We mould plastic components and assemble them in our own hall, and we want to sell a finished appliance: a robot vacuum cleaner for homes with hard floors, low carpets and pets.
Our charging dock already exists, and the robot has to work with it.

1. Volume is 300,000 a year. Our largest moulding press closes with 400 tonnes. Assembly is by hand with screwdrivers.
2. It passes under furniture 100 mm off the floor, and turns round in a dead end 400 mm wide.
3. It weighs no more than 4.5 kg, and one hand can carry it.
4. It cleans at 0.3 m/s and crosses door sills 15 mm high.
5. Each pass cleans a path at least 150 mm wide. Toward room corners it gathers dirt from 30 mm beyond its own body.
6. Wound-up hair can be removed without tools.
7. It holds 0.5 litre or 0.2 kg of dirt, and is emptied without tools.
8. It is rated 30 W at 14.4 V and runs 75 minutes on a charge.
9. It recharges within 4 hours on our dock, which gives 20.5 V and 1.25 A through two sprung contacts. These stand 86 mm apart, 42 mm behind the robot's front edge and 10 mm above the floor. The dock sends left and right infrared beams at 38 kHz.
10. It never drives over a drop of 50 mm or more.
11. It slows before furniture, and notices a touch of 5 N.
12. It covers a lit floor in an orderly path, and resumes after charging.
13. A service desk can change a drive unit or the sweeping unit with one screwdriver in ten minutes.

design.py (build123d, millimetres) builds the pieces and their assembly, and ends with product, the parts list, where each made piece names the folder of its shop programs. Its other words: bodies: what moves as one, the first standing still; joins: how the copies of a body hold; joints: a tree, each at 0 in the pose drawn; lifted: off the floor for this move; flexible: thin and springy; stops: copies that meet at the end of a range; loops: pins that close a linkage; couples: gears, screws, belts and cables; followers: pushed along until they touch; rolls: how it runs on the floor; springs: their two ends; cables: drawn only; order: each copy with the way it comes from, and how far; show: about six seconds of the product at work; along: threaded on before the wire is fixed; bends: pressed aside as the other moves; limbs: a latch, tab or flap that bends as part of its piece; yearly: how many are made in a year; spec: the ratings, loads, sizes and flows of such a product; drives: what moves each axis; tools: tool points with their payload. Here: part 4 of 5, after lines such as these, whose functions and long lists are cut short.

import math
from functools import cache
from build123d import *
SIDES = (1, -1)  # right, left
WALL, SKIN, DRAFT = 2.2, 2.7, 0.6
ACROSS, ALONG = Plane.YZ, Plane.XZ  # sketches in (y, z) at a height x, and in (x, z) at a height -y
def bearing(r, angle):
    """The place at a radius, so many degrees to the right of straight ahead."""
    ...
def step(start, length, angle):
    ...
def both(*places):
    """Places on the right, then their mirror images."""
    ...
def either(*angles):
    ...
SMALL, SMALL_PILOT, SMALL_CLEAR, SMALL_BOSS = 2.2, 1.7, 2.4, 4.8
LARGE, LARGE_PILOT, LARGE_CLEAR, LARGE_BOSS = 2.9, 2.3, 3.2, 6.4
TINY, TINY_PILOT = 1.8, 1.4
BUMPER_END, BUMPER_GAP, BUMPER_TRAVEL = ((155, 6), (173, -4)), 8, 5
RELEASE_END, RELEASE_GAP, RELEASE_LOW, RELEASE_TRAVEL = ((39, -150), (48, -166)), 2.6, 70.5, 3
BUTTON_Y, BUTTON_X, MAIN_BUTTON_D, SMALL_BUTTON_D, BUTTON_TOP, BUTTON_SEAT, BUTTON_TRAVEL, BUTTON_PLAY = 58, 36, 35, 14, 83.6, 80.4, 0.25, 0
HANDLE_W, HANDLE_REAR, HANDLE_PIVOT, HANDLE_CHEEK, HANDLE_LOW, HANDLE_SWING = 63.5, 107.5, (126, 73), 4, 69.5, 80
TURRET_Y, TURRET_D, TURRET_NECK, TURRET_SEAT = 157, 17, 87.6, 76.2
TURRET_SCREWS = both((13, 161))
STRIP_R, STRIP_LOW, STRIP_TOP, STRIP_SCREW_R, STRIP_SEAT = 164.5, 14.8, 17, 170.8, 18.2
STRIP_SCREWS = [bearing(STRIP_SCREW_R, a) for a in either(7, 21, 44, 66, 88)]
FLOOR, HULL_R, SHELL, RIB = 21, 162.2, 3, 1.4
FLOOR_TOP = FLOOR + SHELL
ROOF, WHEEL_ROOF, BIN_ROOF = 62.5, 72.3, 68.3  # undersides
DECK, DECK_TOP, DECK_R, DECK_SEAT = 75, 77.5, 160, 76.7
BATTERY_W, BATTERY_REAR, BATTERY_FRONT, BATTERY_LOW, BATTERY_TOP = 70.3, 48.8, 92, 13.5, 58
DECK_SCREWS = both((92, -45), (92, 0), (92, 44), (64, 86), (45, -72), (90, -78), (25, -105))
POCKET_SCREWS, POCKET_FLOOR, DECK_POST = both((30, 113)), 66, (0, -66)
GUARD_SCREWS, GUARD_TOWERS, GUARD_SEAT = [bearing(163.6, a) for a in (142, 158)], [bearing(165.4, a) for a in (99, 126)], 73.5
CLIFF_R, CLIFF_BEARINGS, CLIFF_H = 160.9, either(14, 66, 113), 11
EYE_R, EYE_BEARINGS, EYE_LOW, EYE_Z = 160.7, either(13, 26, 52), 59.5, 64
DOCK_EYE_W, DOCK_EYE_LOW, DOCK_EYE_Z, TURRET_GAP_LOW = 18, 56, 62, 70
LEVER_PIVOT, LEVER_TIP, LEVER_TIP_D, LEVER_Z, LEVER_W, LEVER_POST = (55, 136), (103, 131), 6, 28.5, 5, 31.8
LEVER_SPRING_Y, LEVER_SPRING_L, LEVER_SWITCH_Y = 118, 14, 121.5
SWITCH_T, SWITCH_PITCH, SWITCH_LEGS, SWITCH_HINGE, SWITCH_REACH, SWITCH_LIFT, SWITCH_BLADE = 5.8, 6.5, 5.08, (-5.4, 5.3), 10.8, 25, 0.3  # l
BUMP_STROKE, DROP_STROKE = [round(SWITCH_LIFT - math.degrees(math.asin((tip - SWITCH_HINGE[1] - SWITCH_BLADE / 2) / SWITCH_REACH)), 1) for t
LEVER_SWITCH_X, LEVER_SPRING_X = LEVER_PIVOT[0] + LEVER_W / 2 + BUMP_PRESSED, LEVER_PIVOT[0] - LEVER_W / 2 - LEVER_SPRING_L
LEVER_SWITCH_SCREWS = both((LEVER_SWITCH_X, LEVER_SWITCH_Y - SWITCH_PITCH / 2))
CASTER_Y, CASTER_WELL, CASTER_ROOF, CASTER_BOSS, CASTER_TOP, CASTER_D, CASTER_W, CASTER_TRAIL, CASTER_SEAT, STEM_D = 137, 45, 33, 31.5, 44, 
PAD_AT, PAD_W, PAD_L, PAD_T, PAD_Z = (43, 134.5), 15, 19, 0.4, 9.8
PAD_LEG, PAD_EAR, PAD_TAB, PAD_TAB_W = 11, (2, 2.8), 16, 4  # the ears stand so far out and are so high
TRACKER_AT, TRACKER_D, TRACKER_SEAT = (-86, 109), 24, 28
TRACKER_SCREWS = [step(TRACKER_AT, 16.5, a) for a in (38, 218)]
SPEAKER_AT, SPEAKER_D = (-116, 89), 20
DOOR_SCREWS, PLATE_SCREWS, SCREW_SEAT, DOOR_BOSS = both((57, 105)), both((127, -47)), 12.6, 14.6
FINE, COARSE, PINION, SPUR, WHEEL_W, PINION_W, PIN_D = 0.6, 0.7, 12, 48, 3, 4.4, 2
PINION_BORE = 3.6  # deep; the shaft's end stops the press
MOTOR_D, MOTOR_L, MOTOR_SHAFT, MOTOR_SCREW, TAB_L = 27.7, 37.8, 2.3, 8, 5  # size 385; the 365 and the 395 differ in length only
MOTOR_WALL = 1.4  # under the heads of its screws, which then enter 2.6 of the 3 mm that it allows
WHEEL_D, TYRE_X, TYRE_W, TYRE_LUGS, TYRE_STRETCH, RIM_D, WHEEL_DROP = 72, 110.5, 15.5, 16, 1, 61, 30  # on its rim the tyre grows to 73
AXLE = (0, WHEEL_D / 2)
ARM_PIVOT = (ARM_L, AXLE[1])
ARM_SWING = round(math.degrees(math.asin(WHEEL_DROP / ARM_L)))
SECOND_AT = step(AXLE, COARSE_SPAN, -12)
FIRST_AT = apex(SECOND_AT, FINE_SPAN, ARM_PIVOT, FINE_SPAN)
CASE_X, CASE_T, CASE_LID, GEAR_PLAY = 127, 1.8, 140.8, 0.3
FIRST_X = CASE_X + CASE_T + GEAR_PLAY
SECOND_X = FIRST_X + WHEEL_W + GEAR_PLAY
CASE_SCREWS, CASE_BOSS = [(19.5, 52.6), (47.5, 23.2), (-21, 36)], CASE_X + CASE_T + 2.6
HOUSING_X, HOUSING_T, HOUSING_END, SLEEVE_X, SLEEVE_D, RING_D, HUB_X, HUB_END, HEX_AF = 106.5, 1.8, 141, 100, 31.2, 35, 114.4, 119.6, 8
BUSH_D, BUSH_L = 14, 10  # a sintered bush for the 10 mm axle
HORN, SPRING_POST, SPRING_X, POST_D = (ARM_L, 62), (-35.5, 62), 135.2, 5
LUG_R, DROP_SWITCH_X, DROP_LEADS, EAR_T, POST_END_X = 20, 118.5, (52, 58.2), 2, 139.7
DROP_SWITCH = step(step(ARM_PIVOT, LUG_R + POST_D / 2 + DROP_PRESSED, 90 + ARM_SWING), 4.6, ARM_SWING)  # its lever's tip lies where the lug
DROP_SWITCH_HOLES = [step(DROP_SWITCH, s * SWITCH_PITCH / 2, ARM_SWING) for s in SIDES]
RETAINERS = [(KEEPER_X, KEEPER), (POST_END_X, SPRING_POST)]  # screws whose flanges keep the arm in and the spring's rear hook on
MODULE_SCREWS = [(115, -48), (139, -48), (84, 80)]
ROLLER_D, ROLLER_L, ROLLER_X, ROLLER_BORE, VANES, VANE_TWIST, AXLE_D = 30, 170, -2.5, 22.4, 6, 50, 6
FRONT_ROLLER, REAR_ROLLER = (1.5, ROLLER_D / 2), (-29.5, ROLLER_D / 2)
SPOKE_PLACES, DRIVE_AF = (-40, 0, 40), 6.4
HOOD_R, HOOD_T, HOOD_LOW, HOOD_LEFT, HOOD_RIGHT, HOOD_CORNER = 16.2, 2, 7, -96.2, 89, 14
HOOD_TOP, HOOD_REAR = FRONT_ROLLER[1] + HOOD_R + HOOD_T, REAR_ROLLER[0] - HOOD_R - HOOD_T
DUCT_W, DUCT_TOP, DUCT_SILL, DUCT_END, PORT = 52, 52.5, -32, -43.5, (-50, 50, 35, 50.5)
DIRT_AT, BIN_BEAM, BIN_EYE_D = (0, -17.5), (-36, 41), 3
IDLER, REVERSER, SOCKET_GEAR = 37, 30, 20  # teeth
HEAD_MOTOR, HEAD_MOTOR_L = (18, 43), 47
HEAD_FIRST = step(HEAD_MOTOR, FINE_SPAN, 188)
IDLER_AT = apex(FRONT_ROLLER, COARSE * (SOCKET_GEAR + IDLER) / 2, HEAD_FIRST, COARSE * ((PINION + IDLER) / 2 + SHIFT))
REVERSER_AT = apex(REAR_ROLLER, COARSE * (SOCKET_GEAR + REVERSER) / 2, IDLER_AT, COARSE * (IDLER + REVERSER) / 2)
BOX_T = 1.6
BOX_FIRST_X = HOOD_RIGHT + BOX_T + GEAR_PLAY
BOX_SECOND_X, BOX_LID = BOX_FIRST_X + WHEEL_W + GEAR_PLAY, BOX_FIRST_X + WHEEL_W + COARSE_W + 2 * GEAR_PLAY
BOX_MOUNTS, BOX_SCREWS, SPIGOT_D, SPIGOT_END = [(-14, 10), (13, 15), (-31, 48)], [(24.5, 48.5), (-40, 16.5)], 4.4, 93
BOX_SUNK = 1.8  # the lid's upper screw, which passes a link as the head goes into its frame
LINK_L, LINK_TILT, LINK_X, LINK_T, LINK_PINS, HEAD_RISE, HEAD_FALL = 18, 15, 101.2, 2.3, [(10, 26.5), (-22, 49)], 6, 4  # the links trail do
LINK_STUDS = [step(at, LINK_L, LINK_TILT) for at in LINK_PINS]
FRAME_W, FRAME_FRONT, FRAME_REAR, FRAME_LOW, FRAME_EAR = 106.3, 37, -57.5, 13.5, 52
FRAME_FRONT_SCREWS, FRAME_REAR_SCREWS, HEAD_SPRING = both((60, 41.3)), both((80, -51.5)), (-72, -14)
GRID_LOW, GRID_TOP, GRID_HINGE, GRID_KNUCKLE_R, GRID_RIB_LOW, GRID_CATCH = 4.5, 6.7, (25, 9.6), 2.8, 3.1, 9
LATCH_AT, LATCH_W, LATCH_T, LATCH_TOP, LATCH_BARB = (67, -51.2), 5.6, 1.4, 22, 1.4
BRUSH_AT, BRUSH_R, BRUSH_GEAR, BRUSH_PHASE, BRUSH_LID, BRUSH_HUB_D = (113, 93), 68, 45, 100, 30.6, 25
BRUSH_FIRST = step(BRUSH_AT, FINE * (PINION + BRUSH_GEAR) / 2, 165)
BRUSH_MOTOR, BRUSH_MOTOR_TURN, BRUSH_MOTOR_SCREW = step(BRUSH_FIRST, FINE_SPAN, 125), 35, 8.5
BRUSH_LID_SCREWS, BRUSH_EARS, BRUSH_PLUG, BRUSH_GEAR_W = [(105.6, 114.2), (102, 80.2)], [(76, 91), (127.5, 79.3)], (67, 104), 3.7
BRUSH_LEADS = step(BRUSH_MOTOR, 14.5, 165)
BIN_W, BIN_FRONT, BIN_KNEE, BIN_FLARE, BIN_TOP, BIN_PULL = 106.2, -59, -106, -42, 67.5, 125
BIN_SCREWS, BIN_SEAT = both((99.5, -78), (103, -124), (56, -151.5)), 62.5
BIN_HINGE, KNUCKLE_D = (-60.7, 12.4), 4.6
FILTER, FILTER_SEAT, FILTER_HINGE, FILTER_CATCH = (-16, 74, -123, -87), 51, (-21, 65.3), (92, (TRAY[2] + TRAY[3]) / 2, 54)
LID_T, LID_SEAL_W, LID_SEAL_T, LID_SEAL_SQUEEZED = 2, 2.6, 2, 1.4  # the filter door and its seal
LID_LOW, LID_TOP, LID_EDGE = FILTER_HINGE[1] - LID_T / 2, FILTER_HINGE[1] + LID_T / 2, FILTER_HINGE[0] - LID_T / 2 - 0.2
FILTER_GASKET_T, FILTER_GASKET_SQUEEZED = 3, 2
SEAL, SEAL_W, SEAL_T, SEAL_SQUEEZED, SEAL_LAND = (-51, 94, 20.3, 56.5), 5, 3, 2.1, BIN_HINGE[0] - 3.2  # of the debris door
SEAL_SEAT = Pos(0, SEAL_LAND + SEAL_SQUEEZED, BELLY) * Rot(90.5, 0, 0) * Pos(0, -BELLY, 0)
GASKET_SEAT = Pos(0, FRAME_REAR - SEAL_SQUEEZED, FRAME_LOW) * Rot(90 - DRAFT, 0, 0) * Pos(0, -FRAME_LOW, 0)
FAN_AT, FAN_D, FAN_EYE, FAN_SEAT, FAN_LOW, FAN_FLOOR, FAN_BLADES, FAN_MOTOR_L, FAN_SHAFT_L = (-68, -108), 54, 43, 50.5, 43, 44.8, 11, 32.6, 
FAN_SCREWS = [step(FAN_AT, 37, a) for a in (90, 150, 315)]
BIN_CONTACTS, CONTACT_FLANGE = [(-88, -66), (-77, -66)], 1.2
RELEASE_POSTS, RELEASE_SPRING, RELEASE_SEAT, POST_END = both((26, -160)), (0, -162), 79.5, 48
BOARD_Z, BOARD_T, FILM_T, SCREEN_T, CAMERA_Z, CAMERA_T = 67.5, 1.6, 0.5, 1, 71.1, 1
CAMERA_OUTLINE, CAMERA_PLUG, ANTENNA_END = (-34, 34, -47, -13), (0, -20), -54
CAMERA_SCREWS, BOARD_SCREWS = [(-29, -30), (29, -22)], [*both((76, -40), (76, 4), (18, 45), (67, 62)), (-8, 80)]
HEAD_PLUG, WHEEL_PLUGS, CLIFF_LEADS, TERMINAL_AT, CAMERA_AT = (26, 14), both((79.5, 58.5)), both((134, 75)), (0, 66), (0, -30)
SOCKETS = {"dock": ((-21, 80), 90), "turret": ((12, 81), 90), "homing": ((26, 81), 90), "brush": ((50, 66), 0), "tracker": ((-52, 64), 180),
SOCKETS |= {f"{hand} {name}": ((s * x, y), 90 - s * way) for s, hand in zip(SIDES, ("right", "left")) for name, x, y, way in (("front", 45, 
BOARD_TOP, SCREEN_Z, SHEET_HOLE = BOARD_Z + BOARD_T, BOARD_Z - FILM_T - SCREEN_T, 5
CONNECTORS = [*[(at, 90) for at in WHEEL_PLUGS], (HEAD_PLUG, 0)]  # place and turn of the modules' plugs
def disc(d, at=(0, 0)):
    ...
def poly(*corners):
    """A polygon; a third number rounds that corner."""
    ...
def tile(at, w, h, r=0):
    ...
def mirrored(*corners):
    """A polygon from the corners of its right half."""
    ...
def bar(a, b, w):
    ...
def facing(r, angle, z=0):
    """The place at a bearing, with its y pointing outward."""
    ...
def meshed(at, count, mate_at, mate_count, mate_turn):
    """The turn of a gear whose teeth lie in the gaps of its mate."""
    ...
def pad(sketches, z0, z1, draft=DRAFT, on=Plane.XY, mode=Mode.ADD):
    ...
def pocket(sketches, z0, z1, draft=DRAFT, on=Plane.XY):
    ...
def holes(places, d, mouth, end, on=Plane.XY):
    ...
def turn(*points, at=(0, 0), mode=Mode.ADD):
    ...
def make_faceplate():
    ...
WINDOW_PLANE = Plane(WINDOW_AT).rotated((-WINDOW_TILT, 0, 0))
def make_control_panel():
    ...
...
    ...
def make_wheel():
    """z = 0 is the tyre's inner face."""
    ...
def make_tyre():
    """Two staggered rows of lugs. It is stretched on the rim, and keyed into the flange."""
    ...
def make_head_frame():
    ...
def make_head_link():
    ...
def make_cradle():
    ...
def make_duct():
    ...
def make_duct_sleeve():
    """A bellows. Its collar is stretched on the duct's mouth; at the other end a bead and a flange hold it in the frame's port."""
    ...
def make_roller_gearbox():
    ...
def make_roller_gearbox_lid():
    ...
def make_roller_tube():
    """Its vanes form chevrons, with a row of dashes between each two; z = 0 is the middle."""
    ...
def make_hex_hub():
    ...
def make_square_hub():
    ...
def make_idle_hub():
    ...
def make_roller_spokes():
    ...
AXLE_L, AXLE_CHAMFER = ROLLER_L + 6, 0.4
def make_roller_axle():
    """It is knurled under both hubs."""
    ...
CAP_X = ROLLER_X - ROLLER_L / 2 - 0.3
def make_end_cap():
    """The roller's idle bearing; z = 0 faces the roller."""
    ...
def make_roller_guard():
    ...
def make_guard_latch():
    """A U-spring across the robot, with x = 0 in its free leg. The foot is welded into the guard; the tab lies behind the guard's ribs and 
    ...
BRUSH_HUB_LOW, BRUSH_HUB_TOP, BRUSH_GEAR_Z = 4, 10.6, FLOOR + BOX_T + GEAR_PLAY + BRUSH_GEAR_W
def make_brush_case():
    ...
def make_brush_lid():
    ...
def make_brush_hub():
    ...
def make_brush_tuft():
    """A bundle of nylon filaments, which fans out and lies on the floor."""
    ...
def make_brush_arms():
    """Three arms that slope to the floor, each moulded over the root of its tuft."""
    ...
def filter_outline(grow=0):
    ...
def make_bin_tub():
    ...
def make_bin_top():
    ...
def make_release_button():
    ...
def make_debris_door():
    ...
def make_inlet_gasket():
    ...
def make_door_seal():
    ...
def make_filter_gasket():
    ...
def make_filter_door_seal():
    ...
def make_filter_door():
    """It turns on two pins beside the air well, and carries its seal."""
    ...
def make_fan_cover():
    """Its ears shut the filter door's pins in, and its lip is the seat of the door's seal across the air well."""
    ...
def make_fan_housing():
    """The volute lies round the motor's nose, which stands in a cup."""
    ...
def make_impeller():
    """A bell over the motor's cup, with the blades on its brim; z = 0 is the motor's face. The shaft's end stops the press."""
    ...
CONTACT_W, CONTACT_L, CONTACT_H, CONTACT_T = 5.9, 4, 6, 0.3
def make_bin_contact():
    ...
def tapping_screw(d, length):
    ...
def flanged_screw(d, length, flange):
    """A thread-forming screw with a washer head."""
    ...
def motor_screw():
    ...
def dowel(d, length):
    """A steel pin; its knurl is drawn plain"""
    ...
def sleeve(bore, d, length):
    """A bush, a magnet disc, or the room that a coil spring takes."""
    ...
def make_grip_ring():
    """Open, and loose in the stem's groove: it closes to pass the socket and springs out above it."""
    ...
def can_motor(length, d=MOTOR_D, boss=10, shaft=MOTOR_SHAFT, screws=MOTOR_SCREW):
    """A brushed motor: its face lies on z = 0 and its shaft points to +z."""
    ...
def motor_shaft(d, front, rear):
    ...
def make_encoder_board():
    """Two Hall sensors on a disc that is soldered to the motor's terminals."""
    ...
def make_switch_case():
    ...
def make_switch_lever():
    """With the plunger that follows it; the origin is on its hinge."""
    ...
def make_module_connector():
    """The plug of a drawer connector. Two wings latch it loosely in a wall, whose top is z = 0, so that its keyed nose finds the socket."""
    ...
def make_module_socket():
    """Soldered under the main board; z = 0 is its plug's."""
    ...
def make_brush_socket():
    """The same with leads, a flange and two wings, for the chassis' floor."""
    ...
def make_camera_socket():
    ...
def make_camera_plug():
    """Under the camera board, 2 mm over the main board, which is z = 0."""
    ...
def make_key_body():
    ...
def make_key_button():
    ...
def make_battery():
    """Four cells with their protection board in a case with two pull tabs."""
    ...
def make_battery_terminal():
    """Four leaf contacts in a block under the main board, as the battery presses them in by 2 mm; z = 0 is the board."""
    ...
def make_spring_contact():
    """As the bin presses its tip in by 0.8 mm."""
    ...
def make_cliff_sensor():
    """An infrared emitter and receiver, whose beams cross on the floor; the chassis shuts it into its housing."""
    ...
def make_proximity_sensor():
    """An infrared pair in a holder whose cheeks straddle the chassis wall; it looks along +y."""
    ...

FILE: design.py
@cache
def make_receiver():
    with BuildPart() as receiver:
        pad(disc(TURRET_D - 3.15), 0, 1.2, 0)
        turn((0, 1), (2.5, 1), (2.5, 3.5), [(1.77, 5.27)], (0, 6))
        pad(tile((0, 1), 6.5, 4), 0, -3.5, 0)  # the socket of its lead
        pocket(tile((0, 1), 5, 2.6), -3.5, -0.8, 0)
    return receiver.part


@cache
def make_dock_receiver():
    """A left and a right receiver, each at the end of a tunnel; the vane between them splits the dock's beams. It looks along +y."""
    w = DOCK_EYE_W / 2
    with BuildPart() as receiver:
        pad(mirrored((w + 1.5, -7), (w + 1.5, -1.5), (w, -1.5), (w, 1.3), (w + 1.5, 1.3), (w + 1.5, 3)), 0, 12, 0)
        pocket([tile((x, DOCK_EYE_Z - DOCK_EYE_LOW), 6.4, 5, 1) for x in either(3.8)], -3, 3, 0, ALONG)
    return receiver.part


@cache
def make_bin_eye():
    """An infrared emitter or receiver in a 3 mm case; z = 0 is its flange."""
    with BuildPart() as eye:
        turn((0, -2.2), (BIN_EYE_D / 2 - 0.6, -2.2), (BIN_EYE_D / 2, -1.5), (BIN_EYE_D / 2, 0), (2, 0), (2, 1), (0, 1))
    return eye.part


@cache
def make_floor_tracker():
    """An optical flow sensor over a light tube; z = 0 seats on its bosses."""
    ears = [(x - TRACKER_AT[0], y - TRACKER_AT[1]) for x, y in TRACKER_SCREWS]
    with BuildPart() as tracker:
        pad([disc(TRACKER_D + 1), bar(*ears, 6)], 0, 1.6, 0)
        pad(disc(TRACKER_D) - disc(TRACKER_D - 3), 0, 14.5 - TRACKER_SEAT, 0)
        pad(disc(7), 0, -5, 0)
        pad(tile((0, 0), 12, 10), 1.6, 4, 0)
        holes(ears, SMALL_CLEAR, 0, 2)
    return tracker.part


@cache
def make_speaker():
    with BuildPart() as speaker:
        turn((SPEAKER_D / 2 - 1.5, 0), (SPEAKER_D / 2, 0), (SPEAKER_D / 2, 1.4), (7.5, 2.4), (5, 2.4), (5, 4), (0, 4), (0, 1.2), (SPEAKER_D / 2 - 1.5, 0.6))
    return speaker.part


@cache
def make_camera():
    """A wide-angle camera on a wedge, looking 40 degrees above the way ahead."""
    with BuildPart() as camera:
        pad(poly((-4, 0), (2.2, 0), (-1.6, 4.5), (-4, 4.5)), -4.2, 4.2, 0, ACROSS)
        pad(disc(4.2), -0.5, 1.4, 0, Plane((0, 0.3, 2.25), z_dir=(0, *step((0, 0), 1, 40))))
    return camera.part


@cache
def make_dirt_sensor():
    with BuildPart() as sensor:
        turn((0, 0), (7.5, 0), (7.5, 0.25), (5, 0.25), (5, 0.5), (0, 0.5))
    return sensor.part


@cache
def make_filter():
    x0, x1, y0, y1 = FILTER
    pleats = [(x0 + 2 + k * (x1 - x0 - 4) / 24, FILTER_SEAT - 14 * (k % 2)) for k in range(25)]
    with BuildPart() as pleated:
        pad(filter_outline(3) - filter_outline(-1.8), FILTER_SEAT, FILTER_SEAT + 2, 0)
        pad(filter_outline(-0.3) - filter_outline(-1.8), FILTER_SEAT, FILTER_SEAT - 15, 0)
        pad(poly((x0 + 1, FILTER_SEAT), *pleats, (x1 - 1, FILTER_SEAT), (x1 - 1, FILTER_SEAT + 1.5), *[(x, z + 1.5) for x, z in reversed(pleats)], (x0 + 1, FILTER_SEAT + 1.5)), -y0 - 1, -y1 + 1, 0, ALONG)
    return pleated.part


# Coil springs: wire, outside diameter, active coils, free and fitted length
WHEEL_COIL = (1, 7.5, 50, 70, HORN[0] - SPRING_POST[0] + POST_D)  # lengths inside the hooks
LEVER_COIL = (0.5, 5, 9, 19.5, LEVER_SPRING_L)
HEAD_COIL = (0.45, 7, 14, 36, ROOF - WALL - HOOD_TOP)
RELEASE_COIL = (0.5, 5.3, 7, 17, RELEASE_SEAT - BIN_TOP)


def coil(wire, outer, coils, free, fitted):
    return sleeve(outer - 2 * wire, outer, fitted)


def make_wheel_spring():
    """It pulls. Its hooks, which lie round the two posts, are not drawn"""
    return coil(*WHEEL_COIL)


def make_lever_spring():
    return coil(*LEVER_COIL)


def make_head_spring():
    return coil(*HEAD_COIL)


def make_release_spring():
    return coil(*RELEASE_COIL)


# Places


HOME = Location()


def upright(at, z, turned=0):
    return Location((*at, z), turned)


def inverted(at, z, turned=0):
    return Plane((*at, z), x_dir=(*step((0, 0), 1, turned), 0), z_dir=(0, 0, -1)).location


def crosswise(x, at, way=1, turned=0):
    """The place of a piece whose z points to the right (1) or to the left (-1)."""
    return Plane((x, *at), x_dir=(0, *step((0, 0), 1, turned)), z_dir=(way, 0, 0)).location


def outward(s, x, at, turned=0):
    return crosswise(s * x, at, s, turned)


def lengthwise(x, y, z, way=1):
    return Plane((x, y, z), x_dir=(1, 0, 0), z_dir=(0, way, 0)).location


def gear_turns(at, count, turned, *mates):
    """How each gear of a train stands, from its output on; a mate is (place, teeth that mesh, teeth that mesh with the next)."""
    turns = []
    for place, meshing, onward in mates:
        turns.append(meshed(place, meshing, at, count, turned))
        at, count, turned = place, onward, turns[-1]
    return turns


SECOND_TURN, FIRST_TURN, ROTOR_TURN = gear_turns(AXLE, SPUR, 0, (SECOND_AT, PINION, SPUR), (FIRST_AT, PINION, SPUR), (ARM_PIVOT, PINION, 0))
IDLER_TURN, HEAD_FIRST_TURN, HEAD_ROTOR_TURN = gear_turns(FRONT_ROLLER, SOCKET_GEAR, 0, (IDLER_AT, IDLER, IDLER), (HEAD_FIRST, PINION, SPUR), (HEAD_MOTOR, PINION, 0))
REVERSER_TURN, REAR_TURN = gear_turns(IDLER_AT, IDLER, IDLER_TURN, (REVERSER_AT, REVERSER, REVERSER), (REAR_ROLLER, SOCKET_GEAR, 0))
BRUSH_FIRST_TURN, BRUSH_ROTOR_TURN = gear_turns(BRUSH_AT, BRUSH_GEAR, BRUSH_PHASE, (BRUSH_FIRST, PINION, SPUR), (BRUSH_MOTOR, PINION, 0))

ROLLERS = (FRONT_ROLLER, REAR_ROLLER)
ROLLER_RIGHT, ROLLER_LEFT = ROLLER_X + ROLLER_L / 2, ROLLER_X - ROLLER_L / 2
KEYS = [(0, BUTTON_Y), *both((BUTTON_X, BUTTON_Y))]
CASTER_WHEEL = (CASTER_Y + CASTER_AXLE[0], CASTER_AXLE[1])
SWITCHES = [crosswise(x, DROP_SWITCH, 1, 180 + ARM_SWING) for x in (DROP_SWITCH_X, -DROP_SWITCH_X - SWITCH_T)]
SWITCHES += [place((s * LEVER_SWITCH_X, LEVER_SWITCH_Y), LEVER_Z + s * SWITCH_T / 2, -90) for s, place in zip(SIDES, (inverted, upright))]
SWITCH_LEVERS = [place * upright(SWITCH_HINGE, SWITCH_T / 2, -pressed) for place, pressed in zip(SWITCHES, (0, 0, BUMP_STROKE, BUMP_STROKE))]
MOTOR_TAIL, BRUSH_MOTOR_Z, BRUSH_MOTOR_L = CASE_X - MOTOR_L, BRUSH_LID + CASE_T, 30.8
BIN_EYE_X = DUCT_W - (BIN_BEAM[1] - HOOD_TOP - 2) * math.tan(math.radians(DRAFT))

if __name__ == "__main__":
    tiny, small, long, flanged = tapping_screw(TINY, 10), tapping_screw(SMALL, 6.5), tapping_screw(LARGE, 9.5), flanged_screw(LARGE, 6.5, 7.5)
    assembly = Compound(children=[
        HOME * make_chassis(),  # Chassis-1
        HOME * make_inner_top(),  # Inner top-1
        *[upright(at, DECK_SEAT) * small for at in DECK_SCREWS],  # Deck screw
        *[upright(at, POCKET_FLOOR) * small for at in POCKET_SCREWS],  # Pocket screw
        HOME * make_faceplate(),  # Faceplate-1
        HOME * make_control_panel(),  # Control panel-1
        WINDOW_PLANE.location * make_camera_window(),  # Camera window-1
        upright(KEYS[0], BUTTON_TOP) * make_main_button(),  # Main button-1
        *[upright(at, BUTTON_TOP) * make_small_button() for at in KEYS[1:]],  # Small button
        HOME * make_handle(),  # Handle-1
        *[outward(s, HANDLE_W - HANDLE_CHEEK, HANDLE_PIVOT) * dowel(3, 8) for s in SIDES],  # Handle pin
        HOME * make_right_corner_guard(),  # Right corner guard-1
        HOME * make_left_corner_guard(),  # Left corner guard-1
        *[inverted(at, GUARD_SEAT - 2.4) * long for at in both(*GUARD_SCREWS, *GUARD_TOWERS)],  # Corner screw
        HOME * make_bottom_plate(),  # Bottom plate-1
        *[inverted(at, SCREW_SEAT) * tapping_screw(LARGE, 16) for at in PLATE_SCREWS],  # Plate screw
        HOME * make_battery(),  # Battery-1
        HOME * make_battery_door(),  # Battery door-1
        *[inverted(at, SCREW_SEAT) * long for at in DOOR_SCREWS],  # Door screw
        *[upright(at, PAD_Z) * make_charging_pad() for at in both(PAD_AT)],  # Charging pad
        HOME * make_bumper(),  # Bumper-1
        HOME * make_window_band(),  # Window band-1
        HOME * make_bumper_strip(),  # Bumper strip-1
        *[inverted(at, STRIP_SEAT) * small for at in STRIP_SCREWS],  # Strip screw
        upright((0, TURRET_Y), TURRET_SEAT) * make_turret_lens(),  # Turret lens-1
        upright((0, TURRET_Y), TURRET_NECK) * make_turret_cap(),  # Turret cap-1
        upright((0, TURRET_Y), TURRET_SEAT - 1.6) * make_receiver(),  # Beacon receiver-1
        *[inverted(at, TURRET_SEAT - 1.6) * small for at in TURRET_SCREWS],  # Turret screw
        upright(LEVER_PIVOT, LEVER_Z) * make_bumper_lever(),  # Bumper lever-1
        inverted(both(LEVER_PIVOT)[1], LEVER_Z, 180) * make_bumper_lever(),  # Bumper lever-2
        *[upright(at, LEVER_POST) * flanged for at in both(LEVER_PIVOT)],  # Lever screw
        *[outward(s, LEVER_SPRING_X, (LEVER_SPRING_Y, LEVER_Z)) * make_lever_spring() for s in SIDES],  # Lever spring
        *[place * make_switch_case() for place in SWITCHES],  # Microswitch
        *[place * make_switch_lever() for place in SWITCH_LEVERS],  # Microswitch lever
        *[outward(s, DROP_SWITCH_X + SWITCH_T, DROP_SWITCH_HOLES[1]) * tiny for s in SIDES],  # Drop switch screw
        *[upright(at, LEVER_Z + SWITCH_T / 2) * tiny for at in LEVER_SWITCH_SCREWS],  # Bumper switch screw
        *[upright(at, ROOF, turned) * make_module_connector() for at, turned in CONNECTORS],  # Module connector
        upright(BRUSH_PLUG, FLOOR, 90) * make_module_connector(),  # Module connector-4
        *[upright(at, ROOF, turned) * make_module_socket() for at, turned in CONNECTORS],  # Module socket
        upright(BRUSH_PLUG, FLOOR, 90) * make_brush_socket(),  # Brush socket-1
        upright((0, 0), SCREEN_Z) * make_screen(),  # Screen-1
        upright((0, 0), BOARD_Z - FILM_T) * make_insulator(),  # Insulator-1
        upright((0, 0), BOARD_Z) * make_main_board(),  # Main board-1
        *[upright(at, BOARD_TOP) * small for at in BOARD_SCREWS],  # Board screw
        upright(TERMINAL_AT, BOARD_Z) * make_battery_terminal(),  # Battery terminal-1
        *[upright(at, BOARD_TOP) * make_key_body() for at in KEYS],  # Key switch
        *[upright(at, BOARD_TOP) * make_key_button() for at in KEYS],  # Key switch plunger
        upright(CAMERA_PLUG, BOARD_TOP) * make_camera_socket(),  # Camera socket-1
        upright(CAMERA_PLUG, BOARD_TOP) * make_camera_plug(),  # Camera plug-1
        upright((0, 0), BOARD_TOP) * make_camera_guard(),  # Camera guard-1
        upright((0, 0), CAMERA_Z) * make_camera_board(),  # Camera board-1
        upright(CAMERA_AT, CAMERA_Z + CAMERA_T) * make_camera(),  # Camera-1
        *[upright(at, CAMERA_Z + CAMERA_T) * tapping_screw(SMALL, 9.5) for at in CAMERA_SCREWS],  # Camera screw
        *[facing(CLIFF_R, a, FLOOR) * make_cliff_housing() for a in CLIFF_BEARINGS],  # Cliff housing
        *[facing(CLIFF_R, a, FLOOR + 1.2) * make_cliff_sensor() for a in CLIFF_BEARINGS],  # Cliff sensor
        *[facing(EYE_R, a, EYE_LOW) * make_proximity_sensor() for a in EYE_BEARINGS],  # Proximity sensor
        facing(EYE_R, 0, DOCK_EYE_LOW) * make_dock_receiver(),  # Dock receiver-1
        upright(TRACKER_AT, TRACKER_SEAT) * make_floor_tracker(),  # Floor tracker-1
        *[upright(at, TRACKER_SEAT + 1.6) * small for at in TRACKER_SCREWS],  # Tracker screw
        upright(SPEAKER_AT, FLOOR_TOP) * make_speaker(),  # Speaker-1
        *[upright(at, BIN_TOP + CONTACT_T) * make_spring_contact() for at in BIN_CONTACTS],  # Spring contact
        upright((0, CASTER_Y), 0) * make_caster_housing(),  # Caster housing-1
        upright((0, CASTER_Y), CASTER_SEAT) * make_caster_stem(),  # Caster stem-1
        upright((0, CASTER_Y), CASTER_TOP + 0.27) * make_grip_ring(),  # Caster ring-1
        crosswise(0, CASTER_WHEEL) * make_caster_wheel(),  # Caster wheel-1
        crosswise(-12, CASTER_WHEEL) * dowel(3, 24),  # Caster axle-1
        HOME * make_right_wheel_housing(),  # Right wheel housing-1
        HOME * make_left_wheel_housing(),  # Left wheel housing-1
        *[inverted(at, FLOOR - EAR_T) * long for at in both(*MODULE_SCREWS)],  # Module screw
        HOME * make_right_gear_case(),  # Right gear case-1
        HOME * make_left_gear_case(),  # Left gear case-1
        HOME * make_right_gear_lid(),  # Right gear lid-1
        HOME * make_left_gear_lid(),  # Left gear lid-1
        *[outward(s, CASE_LID + CASE_T, at) * small for s in SIDES for at in CASE_SCREWS],  # Gear lid screw
        *[outward(s, CASE_X, ARM_PIVOT, 90) * can_motor(MOTOR_L) for s in SIDES],  # Wheel motor
        *[outward(s, CASE_X, ARM_PIVOT) * motor_shaft(MOTOR_SHAFT, FIRST_X - CASE_X + PINION_BORE, MOTOR_L + 6) for s in SIDES],  # Wheel motor shaft
        *[outward(s, CASE_X + MOTOR_WALL, at) * motor_screw() for s in SIDES for at in motor_screws(ARM_PIVOT)],  # Wheel motor screw
        *[outward(s, MOTOR_TAIL - 1, ARM_PIVOT, 90) * make_encoder_board() for s in SIDES],  # Encoder
        *[outward(s, MOTOR_TAIL - 5.6, ARM_PIVOT) * sleeve(MOTOR_SHAFT - 0.02, 14, 2.5) for s in SIDES],  # Encoder magnet
        *[crosswise(s * SLEEVE_X, ARM_PIVOT, -s, 90) * make_encoder_cap() for s in SIDES],  # Encoder cap
        *[outward(s, FIRST_X, ARM_PIVOT, ROTOR_TURN) * make_motor_pinion() for s in SIDES],  # Motor pinion
        *[outward(s, FIRST_X, FIRST_AT, FIRST_TURN) * make_fine_gear() for s in SIDES],  # Fine gear
        *[outward(s, SECOND_X, SECOND_AT, SECOND_TURN) * make_coarse_gear() for s in SIDES],  # Coarse gear
        *[outward(s, CASE_X - 0.2, at) * dowel(PIN_D, 16) for s in SIDES for at in (FIRST_AT, SECOND_AT)],  # Wheel gear pin
        *[outward(s, OUTPUT_X, AXLE) * make_wheel_gear() for s in SIDES],  # Wheel gear
        *[outward(s, HUB_END + 0.4, AXLE) * sleeve(10, BUSH_D, BUSH_L) for s in SIDES],  # Wheel bush
        *[outward(s, TYRE_X, AXLE) * make_wheel() for s in SIDES],  # Wheel
        *[outward(s, TYRE_X, AXLE) * make_tyre() for s in SIDES],  # Tyre
        *[crosswise(s * (HUB_X - 1.8), AXLE, -s) * long for s in SIDES],  # Wheel screw
        *[lengthwise(s * SPRING_X, SPRING_POST[0] - POST_D / 2, SPRING_POST[1]) * make_wheel_spring() for s in SIDES],  # Wheel spring
        *[outward(s, x, at) * flanged_screw(SMALL, 6.5, 8) for s in SIDES for x, at in RETAINERS],  # Retaining screw
        HOME * make_head_frame(),  # Head frame-1
        *[inverted(at, z - WALL) * long for places, z in ((FRAME_FRONT_SCREWS, FRAME_EAR), (FRAME_REAR_SCREWS, ROOF)) for at in places],  # Frame screw
        *[outward(s, LINK_X, at, LINK_TILT) * make_head_link() for s in SIDES for at in LINK_PINS],  # Head link
        *[outward(s, FRAME_W - 10.7, at) * dowel(3, 10) for s in SIDES for at in LINK_PINS],  # Link pin
        upright(HEAD_SPRING, HOOD_TOP) * make_head_spring(),  # Head spring-1
        HOME * make_cradle(),  # Cradle-1
        HOME * make_duct(),  # Duct-1
        HOME * make_duct_sleeve(),  # Duct sleeve-1
        *[outward(s, BIN_EYE_X, BIN_BEAM) * make_bin_eye() for s in SIDES],  # Bin eye
        upright(DIRT_AT, DUCT_TOP) * make_dirt_sensor(),  # Dirt sensor-1
        HOME * make_roller_gearbox(),  # Roller gearbox-1
        HOME * make_roller_gearbox_lid(),  # Roller gearbox lid-1
        *[crosswise(BOX_LID + BOX_T, at) * tapping_screw(SMALL, 13) for at in BOX_MOUNTS],  # Gearbox screw
        *[crosswise(BOX_LID + BOX_T - sunk, at) * small for at, sunk in zip(BOX_SCREWS, (BOX_SUNK, 0))],  # Gearbox lid screw
        crosswise(HOOD_RIGHT, HEAD_MOTOR, 1, 90) * can_motor(HEAD_MOTOR_L),  # Roller motor-1
        crosswise(HOOD_RIGHT, HEAD_MOTOR) * motor_shaft(MOTOR_SHAFT, BOX_FIRST_X - HOOD_RIGHT + PINION_BORE, HEAD_MOTOR_L + 2),  # Roller motor shaft-1
        *[crosswise(HOOD_RIGHT + MOTOR_WALL, at) * motor_screw() for at in motor_screws(HEAD_MOTOR)],  # Roller motor screw

        crosswise(BOX_FIRST_X, HEAD_MOTOR, 1, HEAD_ROTOR_TURN) * make_motor_pinion(),  # Motor pinion-3
        crosswise(BOX_FIRST_X, HEAD_FIRST, 1, HEAD_FIRST_TURN) * make_coarse_gear(),  # Coarse gear-3
        crosswise(BOX_SECOND_X, IDLER_AT, 1, IDLER_TURN) * make_idler_gear(),  # Idler gear-1
        crosswise(BOX_SECOND_X, REVERSER_AT, 1, REVERSER_TURN) * make_reversing_gear(),  # Reversing gear-1
        crosswise(BOX_SECOND_X, FRONT_ROLLER) * make_hex_gear(),  # Hex gear-1
        crosswise(BOX_SECOND_X, REAR_ROLLER, 1, REAR_TURN) * make_square_gear(),  # Square gear-1
        *[crosswise(HOOD_RIGHT, at) * dowel(PIN_D, 12) for at in (HEAD_FIRST, IDLER_AT, REVERSER_AT)],  # Roller gear pin
        crosswise(ROLLER_X, FRONT_ROLLER) * make_roller_tube(),  # Front roller tube-1
        crosswise(ROLLER_X, REAR_ROLLER, -1, REAR_TURN) * make_roller_tube(),  # Rear roller tube-1
        crosswise(ROLLER_RIGHT, FRONT_ROLLER) * make_hex_hub(),  # Hex hub-1
        crosswise(ROLLER_RIGHT, REAR_ROLLER, 1, REAR_TURN) * make_square_hub(),  # Square hub-1
        *[crosswise(ROLLER_LEFT, at, -1, turned) * make_idle_hub() for at, turned in zip(ROLLERS, (0, REAR_TURN))],  # Idle hub
        *[crosswise(ROLLER_X + x, at) * make_roller_spokes() for at in ROLLERS for x in SPOKE_PLACES],  # Roller spokes
        *[crosswise(ROLLER_RIGHT, at, -1) * make_roller_axle() for at in ROLLERS],  # Roller axle
        *[crosswise(CAP_X, at) * make_end_cap() for at in ROLLERS],  # End cap
        HOME * make_roller_guard(),  # Roller guard-1
        *[crosswise(x, GRID_HINGE, -s) * dowel(PIN_D, 8) for s, x in zip(SIDES, (HOOD_RIGHT, HOOD_LEFT))],  # Guard pin
        *[Plane((s * LATCH_AT[0], LATCH_AT[1], 0), x_dir=(s, 0, 0), z_dir=(0, -s, 0)).location * make_guard_latch() for s in SIDES],  # Guard latch
        HOME * make_brush_case(),  # Brush case-1
        *[inverted(at, FLOOR - EAR_T) * small for at in BRUSH_EARS],  # Brush case screw
        HOME * make_brush_lid(),  # Brush lid-1
        *[upright(at, BRUSH_MOTOR_Z) * small for at in BRUSH_LID_SCREWS],  # Brush lid screw
        inverted(BRUSH_MOTOR, BRUSH_MOTOR_Z, BRUSH_MOTOR_TURN) * can_motor(BRUSH_MOTOR_L, 24.4, 7.7, 2, BRUSH_MOTOR_SCREW),  # Brush motor-1
        inverted(BRUSH_MOTOR, BRUSH_MOTOR_Z) * motor_shaft(2, CASE_T + GEAR_PLAY + PINION_BORE, BRUSH_MOTOR_L + 2),  # Brush motor shaft-1
        *[inverted(at, BRUSH_MOTOR_Z - MOTOR_WALL) * motor_screw() for at in motor_screws(BRUSH_MOTOR, BRUSH_MOTOR_TURN, BRUSH_MOTOR_SCREW)],  # Brush motor screw
        inverted(BRUSH_MOTOR, BRUSH_LID - GEAR_PLAY, BRUSH_ROTOR_TURN) * make_brush_pinion(),  # Brush pinion-1
        inverted(BRUSH_FIRST, BRUSH_LID - GEAR_PLAY, BRUSH_FIRST_TURN) * make_fine_gear(),  # Fine gear-3
        upright(BRUSH_FIRST, FLOOR - 2) * dowel(PIN_D, 14),  # Brush gear pin-1
        inverted(BRUSH_AT, BRUSH_GEAR_Z, BRUSH_PHASE) * make_brush_gear(),  # Brush gear-1
        upright(BRUSH_AT, 0, BRUSH_PHASE) * make_brush_hub(),  # Brush hub-1
        upright(BRUSH_AT, 0, BRUSH_PHASE) * make_brush_arms(),  # Brush arms-1
        *[upright(BRUSH_AT, 0, BRUSH_PHASE + 120 * k) * make_brush_tuft() for k in range(3)],  # Brush tuft
        inverted(BRUSH_AT, BRUSH_HUB_TOP - 4.4) * long,  # Brush screw-1
        HOME * make_bin_tub(),  # Bin tub-1
        HOME * make_bin_top(),  # Bin top-1
        *[upright(at, BIN_SEAT + 2) * small for at in BIN_SCREWS],  # Bin screw
        *[inverted(at, BIN_TOP + CONTACT_T) * make_bin_contact() for at in BIN_CONTACTS],  # Bin contact
        HOME * make_release_button(),  # Release button-1
        upright(RELEASE_SPRING, BIN_TOP) * make_release_spring(),  # Release spring-1
        *[inverted(at, POST_END) * flanged for at in RELEASE_POSTS],  # Release screw
        HOME * make_debris_door(),  # Debris door-1
        *[outward(s, BIN_W - 10.7, BIN_HINGE) * dowel(PIN_D, 10) for s in SIDES],  # Door pin
        GASKET_SEAT * Pos(0, 0, -SEAL_T) * make_inlet_gasket(),  # Inlet gasket-1
        SEAL_SEAT * make_door_seal(),  # Door seal-1
        upright((0, 0), FILTER_SEAT - FILTER_GASKET_SQUEEZED) * make_filter_gasket(),  # Filter gasket-1
        HOME * make_filter(),  # Filter-1
        HOME * make_filter_door(),  # Filter door-1
        upright((0, 0), LID_LOW - LID_SEAL_T) * make_filter_door_seal(),  # Filter door seal-1
        HOME * make_fan_cover(),  # Fan cover-1
        HOME * make_fan_housing(),  # Fan housing-1
        *[inverted(at, FAN_LOW) * small for at in FAN_SCREWS],  # Fan screw
        upright(FAN_AT, FAN_SEAT) * can_motor(FAN_MOTOR_L),  # Fan motor-1
        upright(FAN_AT, FAN_SEAT) * motor_shaft(MOTOR_SHAFT, FAN_SHAFT_L, FAN_MOTOR_L + 2),  # Fan motor shaft-1
        *[upright(at, FAN_SEAT + MOTOR_WALL) * motor_screw() for at in motor_screws(FAN_AT, 0)],  # Fan motor screw
        upright(FAN_AT, FAN_SEAT) * make_impeller(),  # Impeller-1
    ])


# The product

X, Y, Z = [1, 0, 0], [0, 1, 0], [0, 0, 1]
UP, DOWN, LEFT, REAR = Z, [0, 0, -1], [-1, 0, 0], [0, -1, 0]
HANDS = [(1, "right", 1), (-1, "left", 2)]  # side, name, whether the first or the second copies are its own
GOLD, GREY, BLACK, RED, YELLOW, NATURAL = "#c9b29b plastic", "#45464c plastic", "black plastic", "#8c1c24 plastic", "#e8c020 plastic", "white plastic"
POM, POLES = "acetal (POM)", ("red plastic", "black rubber")
MADE = {
    ("PC-ABS", BLACK): ["Chassis", "Inner top", "Handle", "Bottom plate", "Battery door", "Right wheel housing", "Left wheel housing", "Wheel", "Head frame", "Cradle", "Duct", "Fan housing"],
    ("PC-ABS", GREY): ["Bumper", "Bumper strip", "Right corner guard", "Left corner guard", "Release button", "Bin top", "Fan cover"],
    ("ABS", BLACK): ["Turret cap", "Camera guard", "Encoder cap"],
    ("PC", "#c8c8c8 plastic"): ["Main button"],  # translucent, over the lamp
    ("PC-ABS", GOLD): ["Faceplate"],
    ("PC", BLACK): ["Control panel", "Window band"],  # tinted: the indicators show through the panel only when they are lit
    ("PC", "#303034 plastic"): ["Camera window", "Small button"],  # smoked; the lamps shine through the buttons
    ("PC", "clear"): ["Turret lens", "Cliff housing"],
    ("PC", "#5a1a22 plastic"): ["Bin tub", "Debris door", "Filter door"],
    ("PC", RED): ["Roller guard"],
    (POM, NATURAL): ["Motor pinion", "Brush pinion", "Fine gear", "Coarse gear", "Idler gear", "Reversing gear", "Hex gear", "Square gear", "Wheel gear", "Brush gear", "Head link", "Bumper lever"],
    (POM, BLACK): ["Caster housing", "Caster wheel", "Hex hub", "Square hub", "Idle hub"],
    ("PC", YELLOW): ["Guard latch"],
    (POM, YELLOW): ["End cap", "Brush hub"],
    ("PA6-GF30", BLACK): ["Impeller", "Right gear case", "Left gear case", "Right gear lid", "Left gear lid", "Roller gearbox", "Roller gearbox lid", "Brush case", "Brush lid"],
    ("rubber NR", "black rubber"): ["Tyre"],
    ("TPE", NATURAL): ["Brush arms", "Roller spokes"],
    ("silicone", "black rubber"): ["Duct sleeve"],
    ("foam", "black rubber"): ["Inlet gasket", "Door seal", "Filter gasket", "Filter door seal"],
    ("PET", "clear"): ["Insulator"],
    ("galvanised steel DX51D", "zinc steel"): ["Screen"],
    ("brass C260", "nickel"): ["Charging pad", "Bin contact"],
    ("cold-heading steel C10C", "zinc steel"): ["Caster stem"],
    ("stainless steel 304", "stainless steel"): ["Roller axle"],
    ("spring steel", "steel"): ["Wheel spring", "Lever spring", "Head spring", "Release spring"],
    ("FR4", "green plastic"): ["Main board", "Camera board"],
}
STANDARD = {
    "TAPPING 1.8x10": ["Drop switch screw", "Bumper switch screw"],
    "TAPPING 2.2x6.5": ["Deck screw", "Pocket screw", "Turret screw", "Strip screw", "Board screw", "Tracker screw", "Gear lid screw", "Gearbox lid screw", "Brush case screw", "Brush lid screw", "Bin screw", "Fan screw"],
    "TAPPING 2.2x9.5": ["Camera screw"],
    "TAPPING 2.2x13": ["Gearbox screw"],
    "TAPPING 2.9x9.5": ["Corner screw", "Door screw", "Module screw", "Wheel screw", "Frame screw", "Brush screw"],
    "TAPPING 2.9x16": ["Plate screw"],
    "ISO7045 M2.5x4": ["Wheel motor screw", "Roller motor screw", "Brush motor screw", "Fan motor screw"],  # with a locking patch
}
PINS = {"Guard pin": (2, 8), "Door pin": (2, 10), "Roller gear pin": (2, 12), "Brush gear pin": (2, 14), "Wheel gear pin": (2, 16), "Handle pin": (3, 8), "Link pin": (3, 10), "Caster axle": (3, 24)}


def unit(name, grams, finish=BLACK, material="ABS"):
    return {"bought": name, "grams": grams, "finish": finish, "material": material}


def motor_unit(piece, name, grams, screws=MOTOR_SCREW):
    threads = [{"male": False, "d": 2.5, "pitch": 0.45, "from": [x, 0, 0], "to": [x, 0, -3]} for x in either(screws)]
    return {piece: unit(name, grams - 1, "zinc steel", "steel") | {"threads": threads}, f"{piece} shaft": unit(name, 1, "steel", "steel")}


def flanged_unit(d, length, flange, pitch):
    thread = {"male": True, "d": d, "pitch": -pitch, "from": [0, 0, 0], "to": [0, 0, -length]}
    return unit(f"thread-forming screw {d} x {length} with a {flange} mm washer head, zinc steel", 0.7, "zinc steel", "steel") | {"threads": [thread]}


def switch_unit(piece, moving, name, grams, *look):
    return {piece: unit(name, grams), f"{piece} {moving}": unit(name, 0.1, *look)}


def copies(name, count, side=1):
    """The copies of a piece; side 2 gives the second so many."""
    return [f"{name}-{count * (side - 1) + k + 1}" for k in range(count)]


def joined(how, first, *others):
    return [[other, first, how] for other in others]


def hinge(name, on, at, axis, **more):
    return {"name": name, "type": "hinge", "on": on, "moves": name, "at": list(at), "axis": axis, **more}


def slide(name, on, at, axis, travel, **more):
    return hinge(name, on, at, axis, range=[0, travel], **more) | {"type": "slide"}


def geared(*train):
    """Couples from the first joint on; each gear is (joint, copy, teeth toward the one before, teeth toward the next)."""
    return [{"follows": b[0], "drive": a[0], "ratio": -a[3] / b[2], "between": [b[1], a[1]]} for a, b in zip(train, train[1:])]


def put(names, way=None, travel=30, **more):
    return {"put": [names] if isinstance(names, str) else names} | ({"from": way, "travel": travel} if way else {}) | more


def group(name, first, *steps):
    return {"group": name, "steps": [put(first), *steps]}


def lead(d, *points, finish="black rubber"):
    """A cable through points on the chassis; a body's name passes the points after it to that body."""
    body, stations = "chassis", []
    for point in points:
        if isinstance(point, str):
            body = point
        else:
            stations.append((body, Vector(point)))
    ways = [(stations[min(k + 1, len(stations) - 1)][1] - stations[max(k - 1, 0)][1]).normalized() for k in range(len(stations))]
    return {"d": d, "finish": finish, "through": [[on, [round(v, 2) for v in at], [round(v, 2) for v in way]] for (on, at), way in zip(stations, ways)]}


def mirror_lead(s, *points):
    return [p if isinstance(p, str) else (s * p[0], *p[1:]) for p in points]


def plug(name, shift=0):
    """The first two points of a lead that leaves a socket of the main board."""
    at, way = SOCKETS[name]
    at = step(at, shift, way + 90)
    return (*step(at, 1, way), BOARD_TOP + 1.5), (*step(at, 6, way), BOARD_TOP + 1.5)


def forward(name, shift=0):
    """From a socket at the board's front edge down between battery bay and handle pocket."""
    start = plug(name, shift)
    return *start, (start[0][0], BATTERY_FRONT + 4, 65.5), (start[0][0], BATTERY_FRONT + 7.5, 57)


def to_cliff(a):
    return (*bearing(CLIFF_R - 9, a), FLOOR + 19), (*bearing(CLIFF_R - 3, a), FLOOR + 14), (*bearing(CLIFF_R - 2.2, a), FLOOR + CLIFF_H)


def below(at, shift, top=ROOF):
    """The first two points of a lead that hangs from a module's plug."""
    return (at[0], at[1] + shift, top - 6), (at[0] - 0.5, at[1] + shift, top - 7.4)


def side_leads(s, hand):
    roof, (x, y), (hole_y, hole_z) = WHEEL_PLUGS[0], CLIFF_LEADS[0], DROP_LEADS
    ribbon, legs = list(zip((-1.5, 0, 1.5), (*POLES, "grey plastic"))), [step(step(DROP_SWITCH, 4, 90 + ARM_SWING), -SWITCH_LEGS * k, ARM_SWING) for k in (0, 1)]
    low, middle, high = CLIFF_BEARINGS[:3]
    return [
        *[lead(1.2, *mirror_lead(s, *below(roof, d + 1), (75.5, ARM_PIVOT[0] + 3 + d, 52), (75.5, ARM_PIVOT[0] + 1 + d, 47.5), f"{hand} arm", (SLEEVE_X - CAP_L, ARM_PIVOT[0] + d, 46), (MOTOR_TAIL - 2, ARM_PIVOT[0] + d, 46)), finish=finish) for d, finish in ribbon],
        *[lead(0.8, *mirror_lead(s, *below(roof, -2 - k), (85, hole_y + 1 - k, 55), (HOUSING_X - 4, hole_y + 0.5 - k, hole_z - 0.5), (HOUSING_X + 4, hole_y + 0.5 - k, hole_z), (113 - k, 49, 66), (115 - k, 43, 68.6), (DROP_SWITCH_X - 1, *leg), (DROP_SWITCH_X + 2.3, *leg)), finish=pole) for k, (pole, leg) in enumerate(zip(POLES, legs))],
        lead(1, *plug(f"{hand} bay"), *mirror_lead(s, (86, 46, 70), (92, 70, 68.5), (102, y + 4, 64), (124, y + 4, 50), (x, y + 4, 38), (x + 1, y - 2, 33.5), (x + 7, y - 7, 33.5)), to_cliff(s * middle)[-1]),
        lead(1, *plug(f"{hand} rear"), *mirror_lead(s, (98, -34, 72), (102, -53, 73), (113, -58, 72.5), (130, -60, 58)), *to_cliff(s * high)),
        lead(1, *forward(f"{hand} front", s * 5), (s * 38, 125, 46), *to_cliff(s * low)),
        *[lead(0.8, *forward(f"{hand} front", -s * (2.5 + k)), *mirror_lead(s, (62, 114 - 2 * k, 44), (70, 124 - 5 * k, 34), (LEVER_SWITCH_X + 4, LEVER_SWITCH_Y + SWITCH_LEGS * (1 - k), LEVER_Z)), finish=pole) for k, pole in enumerate(POLES)],
        *[lead(1, *forward(f"{hand} front", s * shift), (s * via[0], via[1], 54), (*bearing(EYE_R - 12, s * a), 60), (*bearing(EYE_R - 3.4, s * a), EYE_Z)) for a, shift, via in zip(EYE_BEARINGS, (3, 1, -5.5), ((38, 122), (52, 120), (88, 92)))],
        lead(1.4, *forward("dock", -s), (s * 12 - 8, 119, 50), (s * (PAD_AT[0] - 4), PAD_AT[1] - PAD_L / 2 - 1, 40), (s * PAD_AT[0], PAD_AT[1] - PAD_L / 2, PAD_Z + PAD_TAB), finish=POLES[s < 0]),
        lead(0.8, *below((HEAD_PLUG[0] + s, HEAD_PLUG[1]), -1.5), (HEAD_PLUG[0] + 5 * s, 4, 48), "head", (s * (DUCT_W - 4), 0, 42), (s * (DUCT_W + 4), -10, BIN_BEAM[1]), (s * (DUCT_W + 4), BIN_BEAM[0] + 5, BIN_BEAM[1]), (s * (BIN_EYE_X + 1), *BIN_BEAM)),
    ]


def motor_leads(s):
    """One pole of the roller, brush and fan motors."""
    finish, k = POLES[s < 0], s < 0
    tail, contact, (x, y) = HOOD_RIGHT - HEAD_MOTOR_L - TAB_L, BIN_CONTACTS[k], BRUSH_PLUG
    brush, fan, foot = step(BRUSH_MOTOR, s * 8.1, BRUSH_MOTOR_TURN), step(FAN_AT, s * MOTOR_D / 3, 180), FAN_SEAT - FAN_MOTOR_L - 2
    notch, top = (BRUSH_LEADS[0], BRUSH_LEADS[1] + 0.7 * s), BRUSH_MOTOR_Z + BRUSH_MOTOR_L + TAB_L - 1
    return [
        lead(1.4, *below((HEAD_PLUG[0] + 3, HEAD_PLUG[1]), s), (tail - 9, HEAD_MOTOR[0] + 6, 49 + s), "head", (tail - 4, HEAD_MOTOR[0] + 2, HEAD_MOTOR[1] + s * 7), (tail, HEAD_MOTOR[0], HEAD_MOTOR[1] + s * MOTOR_D / 3), finish=finish),
        lead(1.2, *plug("brush", -s), (69 + s, 76, 69.5), (70 + s, BATTERY_FRONT + 4, 67), (x + 2 + s, y - 2, 55), (x + s, y, FLOOR + 7), finish=finish),
        lead(1.2, *below(BRUSH_PLUG, 2 + s, FLOOR), (x + 4, y + 8 + s, 14.2), (*notch, FLOOR - 2), (*notch, BRUSH_LID), (*notch, top - 3), (notch[0] + 3, notch[1], top + 1), (*brush, top), finish=finish),
        lead(1.4, *plug("fan", -s), (contact[0] + 8, -58 - 2 * k, 73.4), (*contact, BIN_TOP + CONTACT_T + 6), finish=finish),
        lead(1.4, "bin", (contact[0] + 2.8, contact[1], BIN_TOP + CONTACT_T - CONTACT_H), (contact[0] + 2.8, contact[1] - 3, 42), (fan[0], fan[1] + 26, 22), (fan[0], fan[1] + 13, foot + 0.1), (*fan, foot), finish=finish),
    ]


def wheel_module(s, hand, n):
    out, inward, case, side = [s, 0, 0], [-s, 0, 0], f"{hand.title()} gear case-1", hand.title()
    return [
        group(f"{hand} wheel", f"Wheel-{n}", put(f"Tyre-{n}", out, 20)),
        group(f"{hand} housing", f"{side} wheel housing-1", put([f"Microswitch-{n}", f"Microswitch lever-{n}"], out), put(f"Drop switch screw-{n}", out), put(f"Module connector-{n}", UP)),
        group(f"{hand} module", case, put(f"Wheel bush-{n}", inward, 40), put(copies("Wheel gear pin", 2, n), out), put([f"Wheel motor-{n}", f"Wheel motor shaft-{n}"], inward, 50), put(copies("Wheel motor screw", 2, n), out),
              *[put(f"{gear}-{n}", out, 40) for gear in ("Motor pinion", "Fine gear", "Coarse gear", "Wheel gear")], put(f"{side} gear lid-1", out), put(copies("Gear lid screw", 3, n), out),
              put(f"@{hand} wheel", inward, 50), put(f"Wheel screw-{n}", inward, 50), put(f"@{hand} housing", inward, 70, turn={"at": [0, *ARM_PIVOT], "axis": LEFT, "angle": 15}),
              *[put(f"{part}-{n}", inward) for part in ("Encoder", "Encoder magnet", "Encoder cap")], put(f"Wheel spring-{n}", out), put(copies("Retaining screw", 2, n), out)),
    ]


def roller(name, hub, n):
    return group(name, f"Roller axle-{n}", put(hub, X), *[put(spokes, LEFT, ROLLER_L) for spokes in copies("Roller spokes", 3, n)[::-1]], put(f"{name.capitalize()} tube-1", LEFT, AXLE_L + 5), put(f"Idle hub-{n}", LEFT), put(f"End cap-{n}", LEFT))


LINKS = [(f"{hand} {end} link", s, at, stud) for s, hand, _ in HANDS for end, at, stud in zip(("front", "rear"), LINK_PINS, LINK_STUDS)]
LINK_RANGE = [round(math.degrees(math.asin(math.sin(math.radians(LINK_TILT)) + z / LINK_L)) - LINK_TILT, 1) for z in (-HEAD_RISE, HEAD_FALL)]
LEVER_SWING = round(math.degrees(BUMPER_TRAVEL / (LEVER_TIP[0] - LEVER_PIVOT[0])) + 0.5, 1)
BUTTONS = [("clean button", "Main button-1"), ("spot button", "Small button-1"), ("dock button", "Small button-2")]
BIN_OUT = {"release": RELEASE_TRAVEL, "bin": BIN_PULL}
GUARD_SWING, DOOR_SWING, FILTER_SWING, LATCH_SWING = 133, 72.5, 95, 9

product = {
    "name": "Robot vacuum cleaner",
    "yearly": 300000,
    "pieces": {
        **{name: {"folder": name.lower().replace(" ", "_"), "material": material, "finish": finish} | ({"flexible": True} if name in ("Charging pad", "Bin contact") else {}) for (material, finish), names in MADE.items() for name in names},
        "Front roller tube": {"folder": "roller_tube", "material": "TPE", "finish": "#9a9486 plastic"},
        "Rear roller tube": {"folder": "roller_tube", "material": "TPE", "finish": "#3a3a3c plastic"},
        **{name: {"bought": size} for size, names in STANDARD.items() for name in names},
        **{name: unit(f"steel pin {d} x {length}, knurled at one end", round(d * d * length / 162, 1), "steel", "steel") for name, (d, length) in PINS.items()},
        **motor_unit("Wheel motor", "brushed DC motor 385, knurled shaft, rear shaft, 12 V 0.9 A, 9500 rpm", 75),
        **motor_unit("Roller motor", "brushed DC motor 395, knurled shaft, 12 V 1 A, 9000 rpm", 105),
        **motor_unit("Brush motor", "brushed DC motor 370, knurled shaft, 12 V 0.2 A, 6000 rpm", 50, BRUSH_MOTOR_SCREW),
        **motor_unit("Fan motor", "brushed DC motor 365, knurled shaft, 12 V 0.9 A, 15000 rpm", 58),
        **switch_unit("Microswitch", "lever", "subminiature microswitch 12.8 x 6.5 x 5.8 with a long-travel lever, 3 A 125 V", 0.5, "stainless steel", "stainless steel 301"),
        **switch_unit("Key switch", "plunger", "tactile switch 6 x 6 x 5, surface mount, 1.6 N", 0.2, NATURAL),
        "Retaining screw": flanged_unit(SMALL, 6.5, 8, 0.8),
        **{name: flanged_unit(LARGE, 6.5, 7.5, 1.1) for name in ("Lever screw", "Release screw")},
        "Caster ring": unit("open round wire snap ring 5.8 x 0.5", 0.02, "steel", "spring steel") | {"flexible": True},
        "Module connector": unit("drawer connector plug, 2 x 4 poles at 2 mm, keyed, floating panel mount, 3 A", 0.6, NATURAL, "PA6"),
        "Module socket": unit("drawer connector socket for boards, 2 x 4 poles at 2 mm, keyed, 3 A", 0.5, NATURAL, "PA6"),
        "Brush socket": unit("drawer connector socket for panels, 2 x 4 poles at 2 mm, keyed, 3 A", 0.7, NATURAL, "PA6"),
        "Camera socket": unit("board-to-board socket, 2 x 6 poles at 1 mm, 2 mm stack, 1 A", 0.1, NATURAL, "PA6"),
        "Camera plug": unit("board-to-board plug, 2 x 6 poles at 1 mm, 2 mm stack, 1 A", 0.1, NATURAL, "PA6"),
        "Brush tuft": unit("tuft of nylon filaments 0.2 x 29", 0.1, NATURAL, "PA6") | {"flexible": True},
        "Battery": unit("lithium-ion battery pack 14.4 V 3000 mAh with protection board and thermistor", 290, "#3c9a48 plastic"),
        "Battery terminal": unit("battery connector, four leaf contacts, 5 A", 3),
        "Spring contact": unit("spring-loaded contact pin 3 x 6, flanged, knurled barrel, 3 A", 0.2, "gold", "brass"),
        "Encoder": unit("two-channel Hall encoder board for 385 motors, 3.3 V", 2, "green plastic", "FR4"),
        "Encoder magnet": unit("multipole encoder magnet disc 14 x 2.5, plastic-bonded", 1.3, material="PA6"),
        "Wheel bush": unit("sintered bronze bush 10 x 14 x 10", 5, "bronze", "sintered bronze"),
        "Cliff sensor": unit("reflective infrared sensor with crossed beams, range 5 to 50 mm", 0.7),
        "Proximity sensor": unit("reflective infrared proximity sensor in a holder, 3.3 V", 1.5),
        "Beacon receiver": unit("infrared receiver module 38 kHz with a socket, 3.3 V", 0.9),
        "Dock receiver": unit("directional pair of infrared receivers 38 kHz in a holder, 3.3 V", 2.5),
        "Bin eye": unit("infrared light barrier, emitter or receiver in a 3 mm case", 0.1, "clear", "PC"),
        "Floor tracker": unit("optical flow sensor module with lens, 3.3 V", 6),
        "Camera": unit("VGA camera module with wide-angle lens, 3.3 V", 0.6),
        "Dirt sensor": unit("piezo disc 15 mm", 0.4, "brass", "brass"),
        "Speaker": unit("loudspeaker 20 x 4, 32 ohm 0.25 W", 2.5, "steel", "steel"),
        "Filter": unit("pleated high-efficiency air filter cartridge", 18, NATURAL, "PP"),
    },
    "bodies": {
        "chassis": ["Chassis-1"],
        **{f"{hand} {body}": parts for _, hand, n in HANDS for body, parts in {
            "arm": [f"{hand.title()} gear case-1", f"{hand.title()} gear lid-1", *copies("Gear lid screw", 3, n), *copies("Wheel motor screw", 2, n), *copies("Wheel gear pin", 2, n), *[f"{part}-{n}" for part in ("Wheel motor", "Encoder", "Encoder cap", "Wheel bush")]],
            "wheel": [f"{part}-{n}" for part in ("Wheel gear", "Wheel", "Tyre", "Wheel screw")],
            "second gear": [f"Coarse gear-{n}"],
            "first gear": [f"Fine gear-{n}"],
            "rotor": [f"{part}-{n}" for part in ("Wheel motor shaft", "Motor pinion", "Encoder magnet")],
            "drop switch": [f"Microswitch lever-{n}"],
            "lever": [f"Bumper lever-{n}"],
            "bumper switch": [f"Microswitch lever-{n + 2}"],
        }.items()},
        **{name: [f"Head link-{k + 1}"] for k, (name, *_) in enumerate(LINKS)},
        "head": ["Cradle-1", "Duct-1", "Duct sleeve-1", "Dirt sensor-1", "Roller gearbox-1", "Roller gearbox lid-1", "Roller motor-1", *copies("Link pin", 4), *copies("Bin eye", 2), *copies("Gearbox screw", 3), *copies("Gearbox lid screw", 2), *copies("Roller motor screw", 2), *copies("Roller gear pin", 3), *copies("End cap", 2), *copies("Guard pin", 2)],
        "front roller": ["Hex gear-1", "Hex hub-1", "Front roller tube-1", "Idle hub-1", "Roller axle-1", *copies("Roller spokes", 3)],
        "rear roller": ["Square gear-1", "Square hub-1", "Rear roller tube-1", "Idle hub-2", "Roller axle-2", *copies("Roller spokes", 3, 2)],
        "idler": ["Idler gear-1"],
        "reverser": ["Reversing gear-1"],
        "head first gear": ["Coarse gear-3"],
        "head rotor": ["Roller motor shaft-1", "Motor pinion-3"],
        "roller guard": ["Roller guard-1", *copies("Guard latch", 2)],
        "side brush": ["Brush gear-1", "Brush hub-1", "Brush arms-1", *copies("Brush tuft", 3), "Brush screw-1"],
        "brush first gear": ["Fine gear-3"],
        "brush rotor": ["Brush motor shaft-1", "Brush pinion-1"],
        "caster": ["Caster housing-1", "Caster stem-1", "Caster ring-1", "Caster axle-1"],
        "caster wheel": ["Caster wheel-1"],
        "bumper": ["Bumper-1", "Window band-1", "Bumper strip-1", "Turret lens-1", "Turret cap-1", "Beacon receiver-1", *copies("Strip screw", 10), *copies("Turret screw", 2)],
        "handle": ["Handle-1", *copies("Handle pin", 2)],
        **{name: [cap, f"Key switch plunger-{k + 1}"] for k, (name, cap) in enumerate(BUTTONS)},
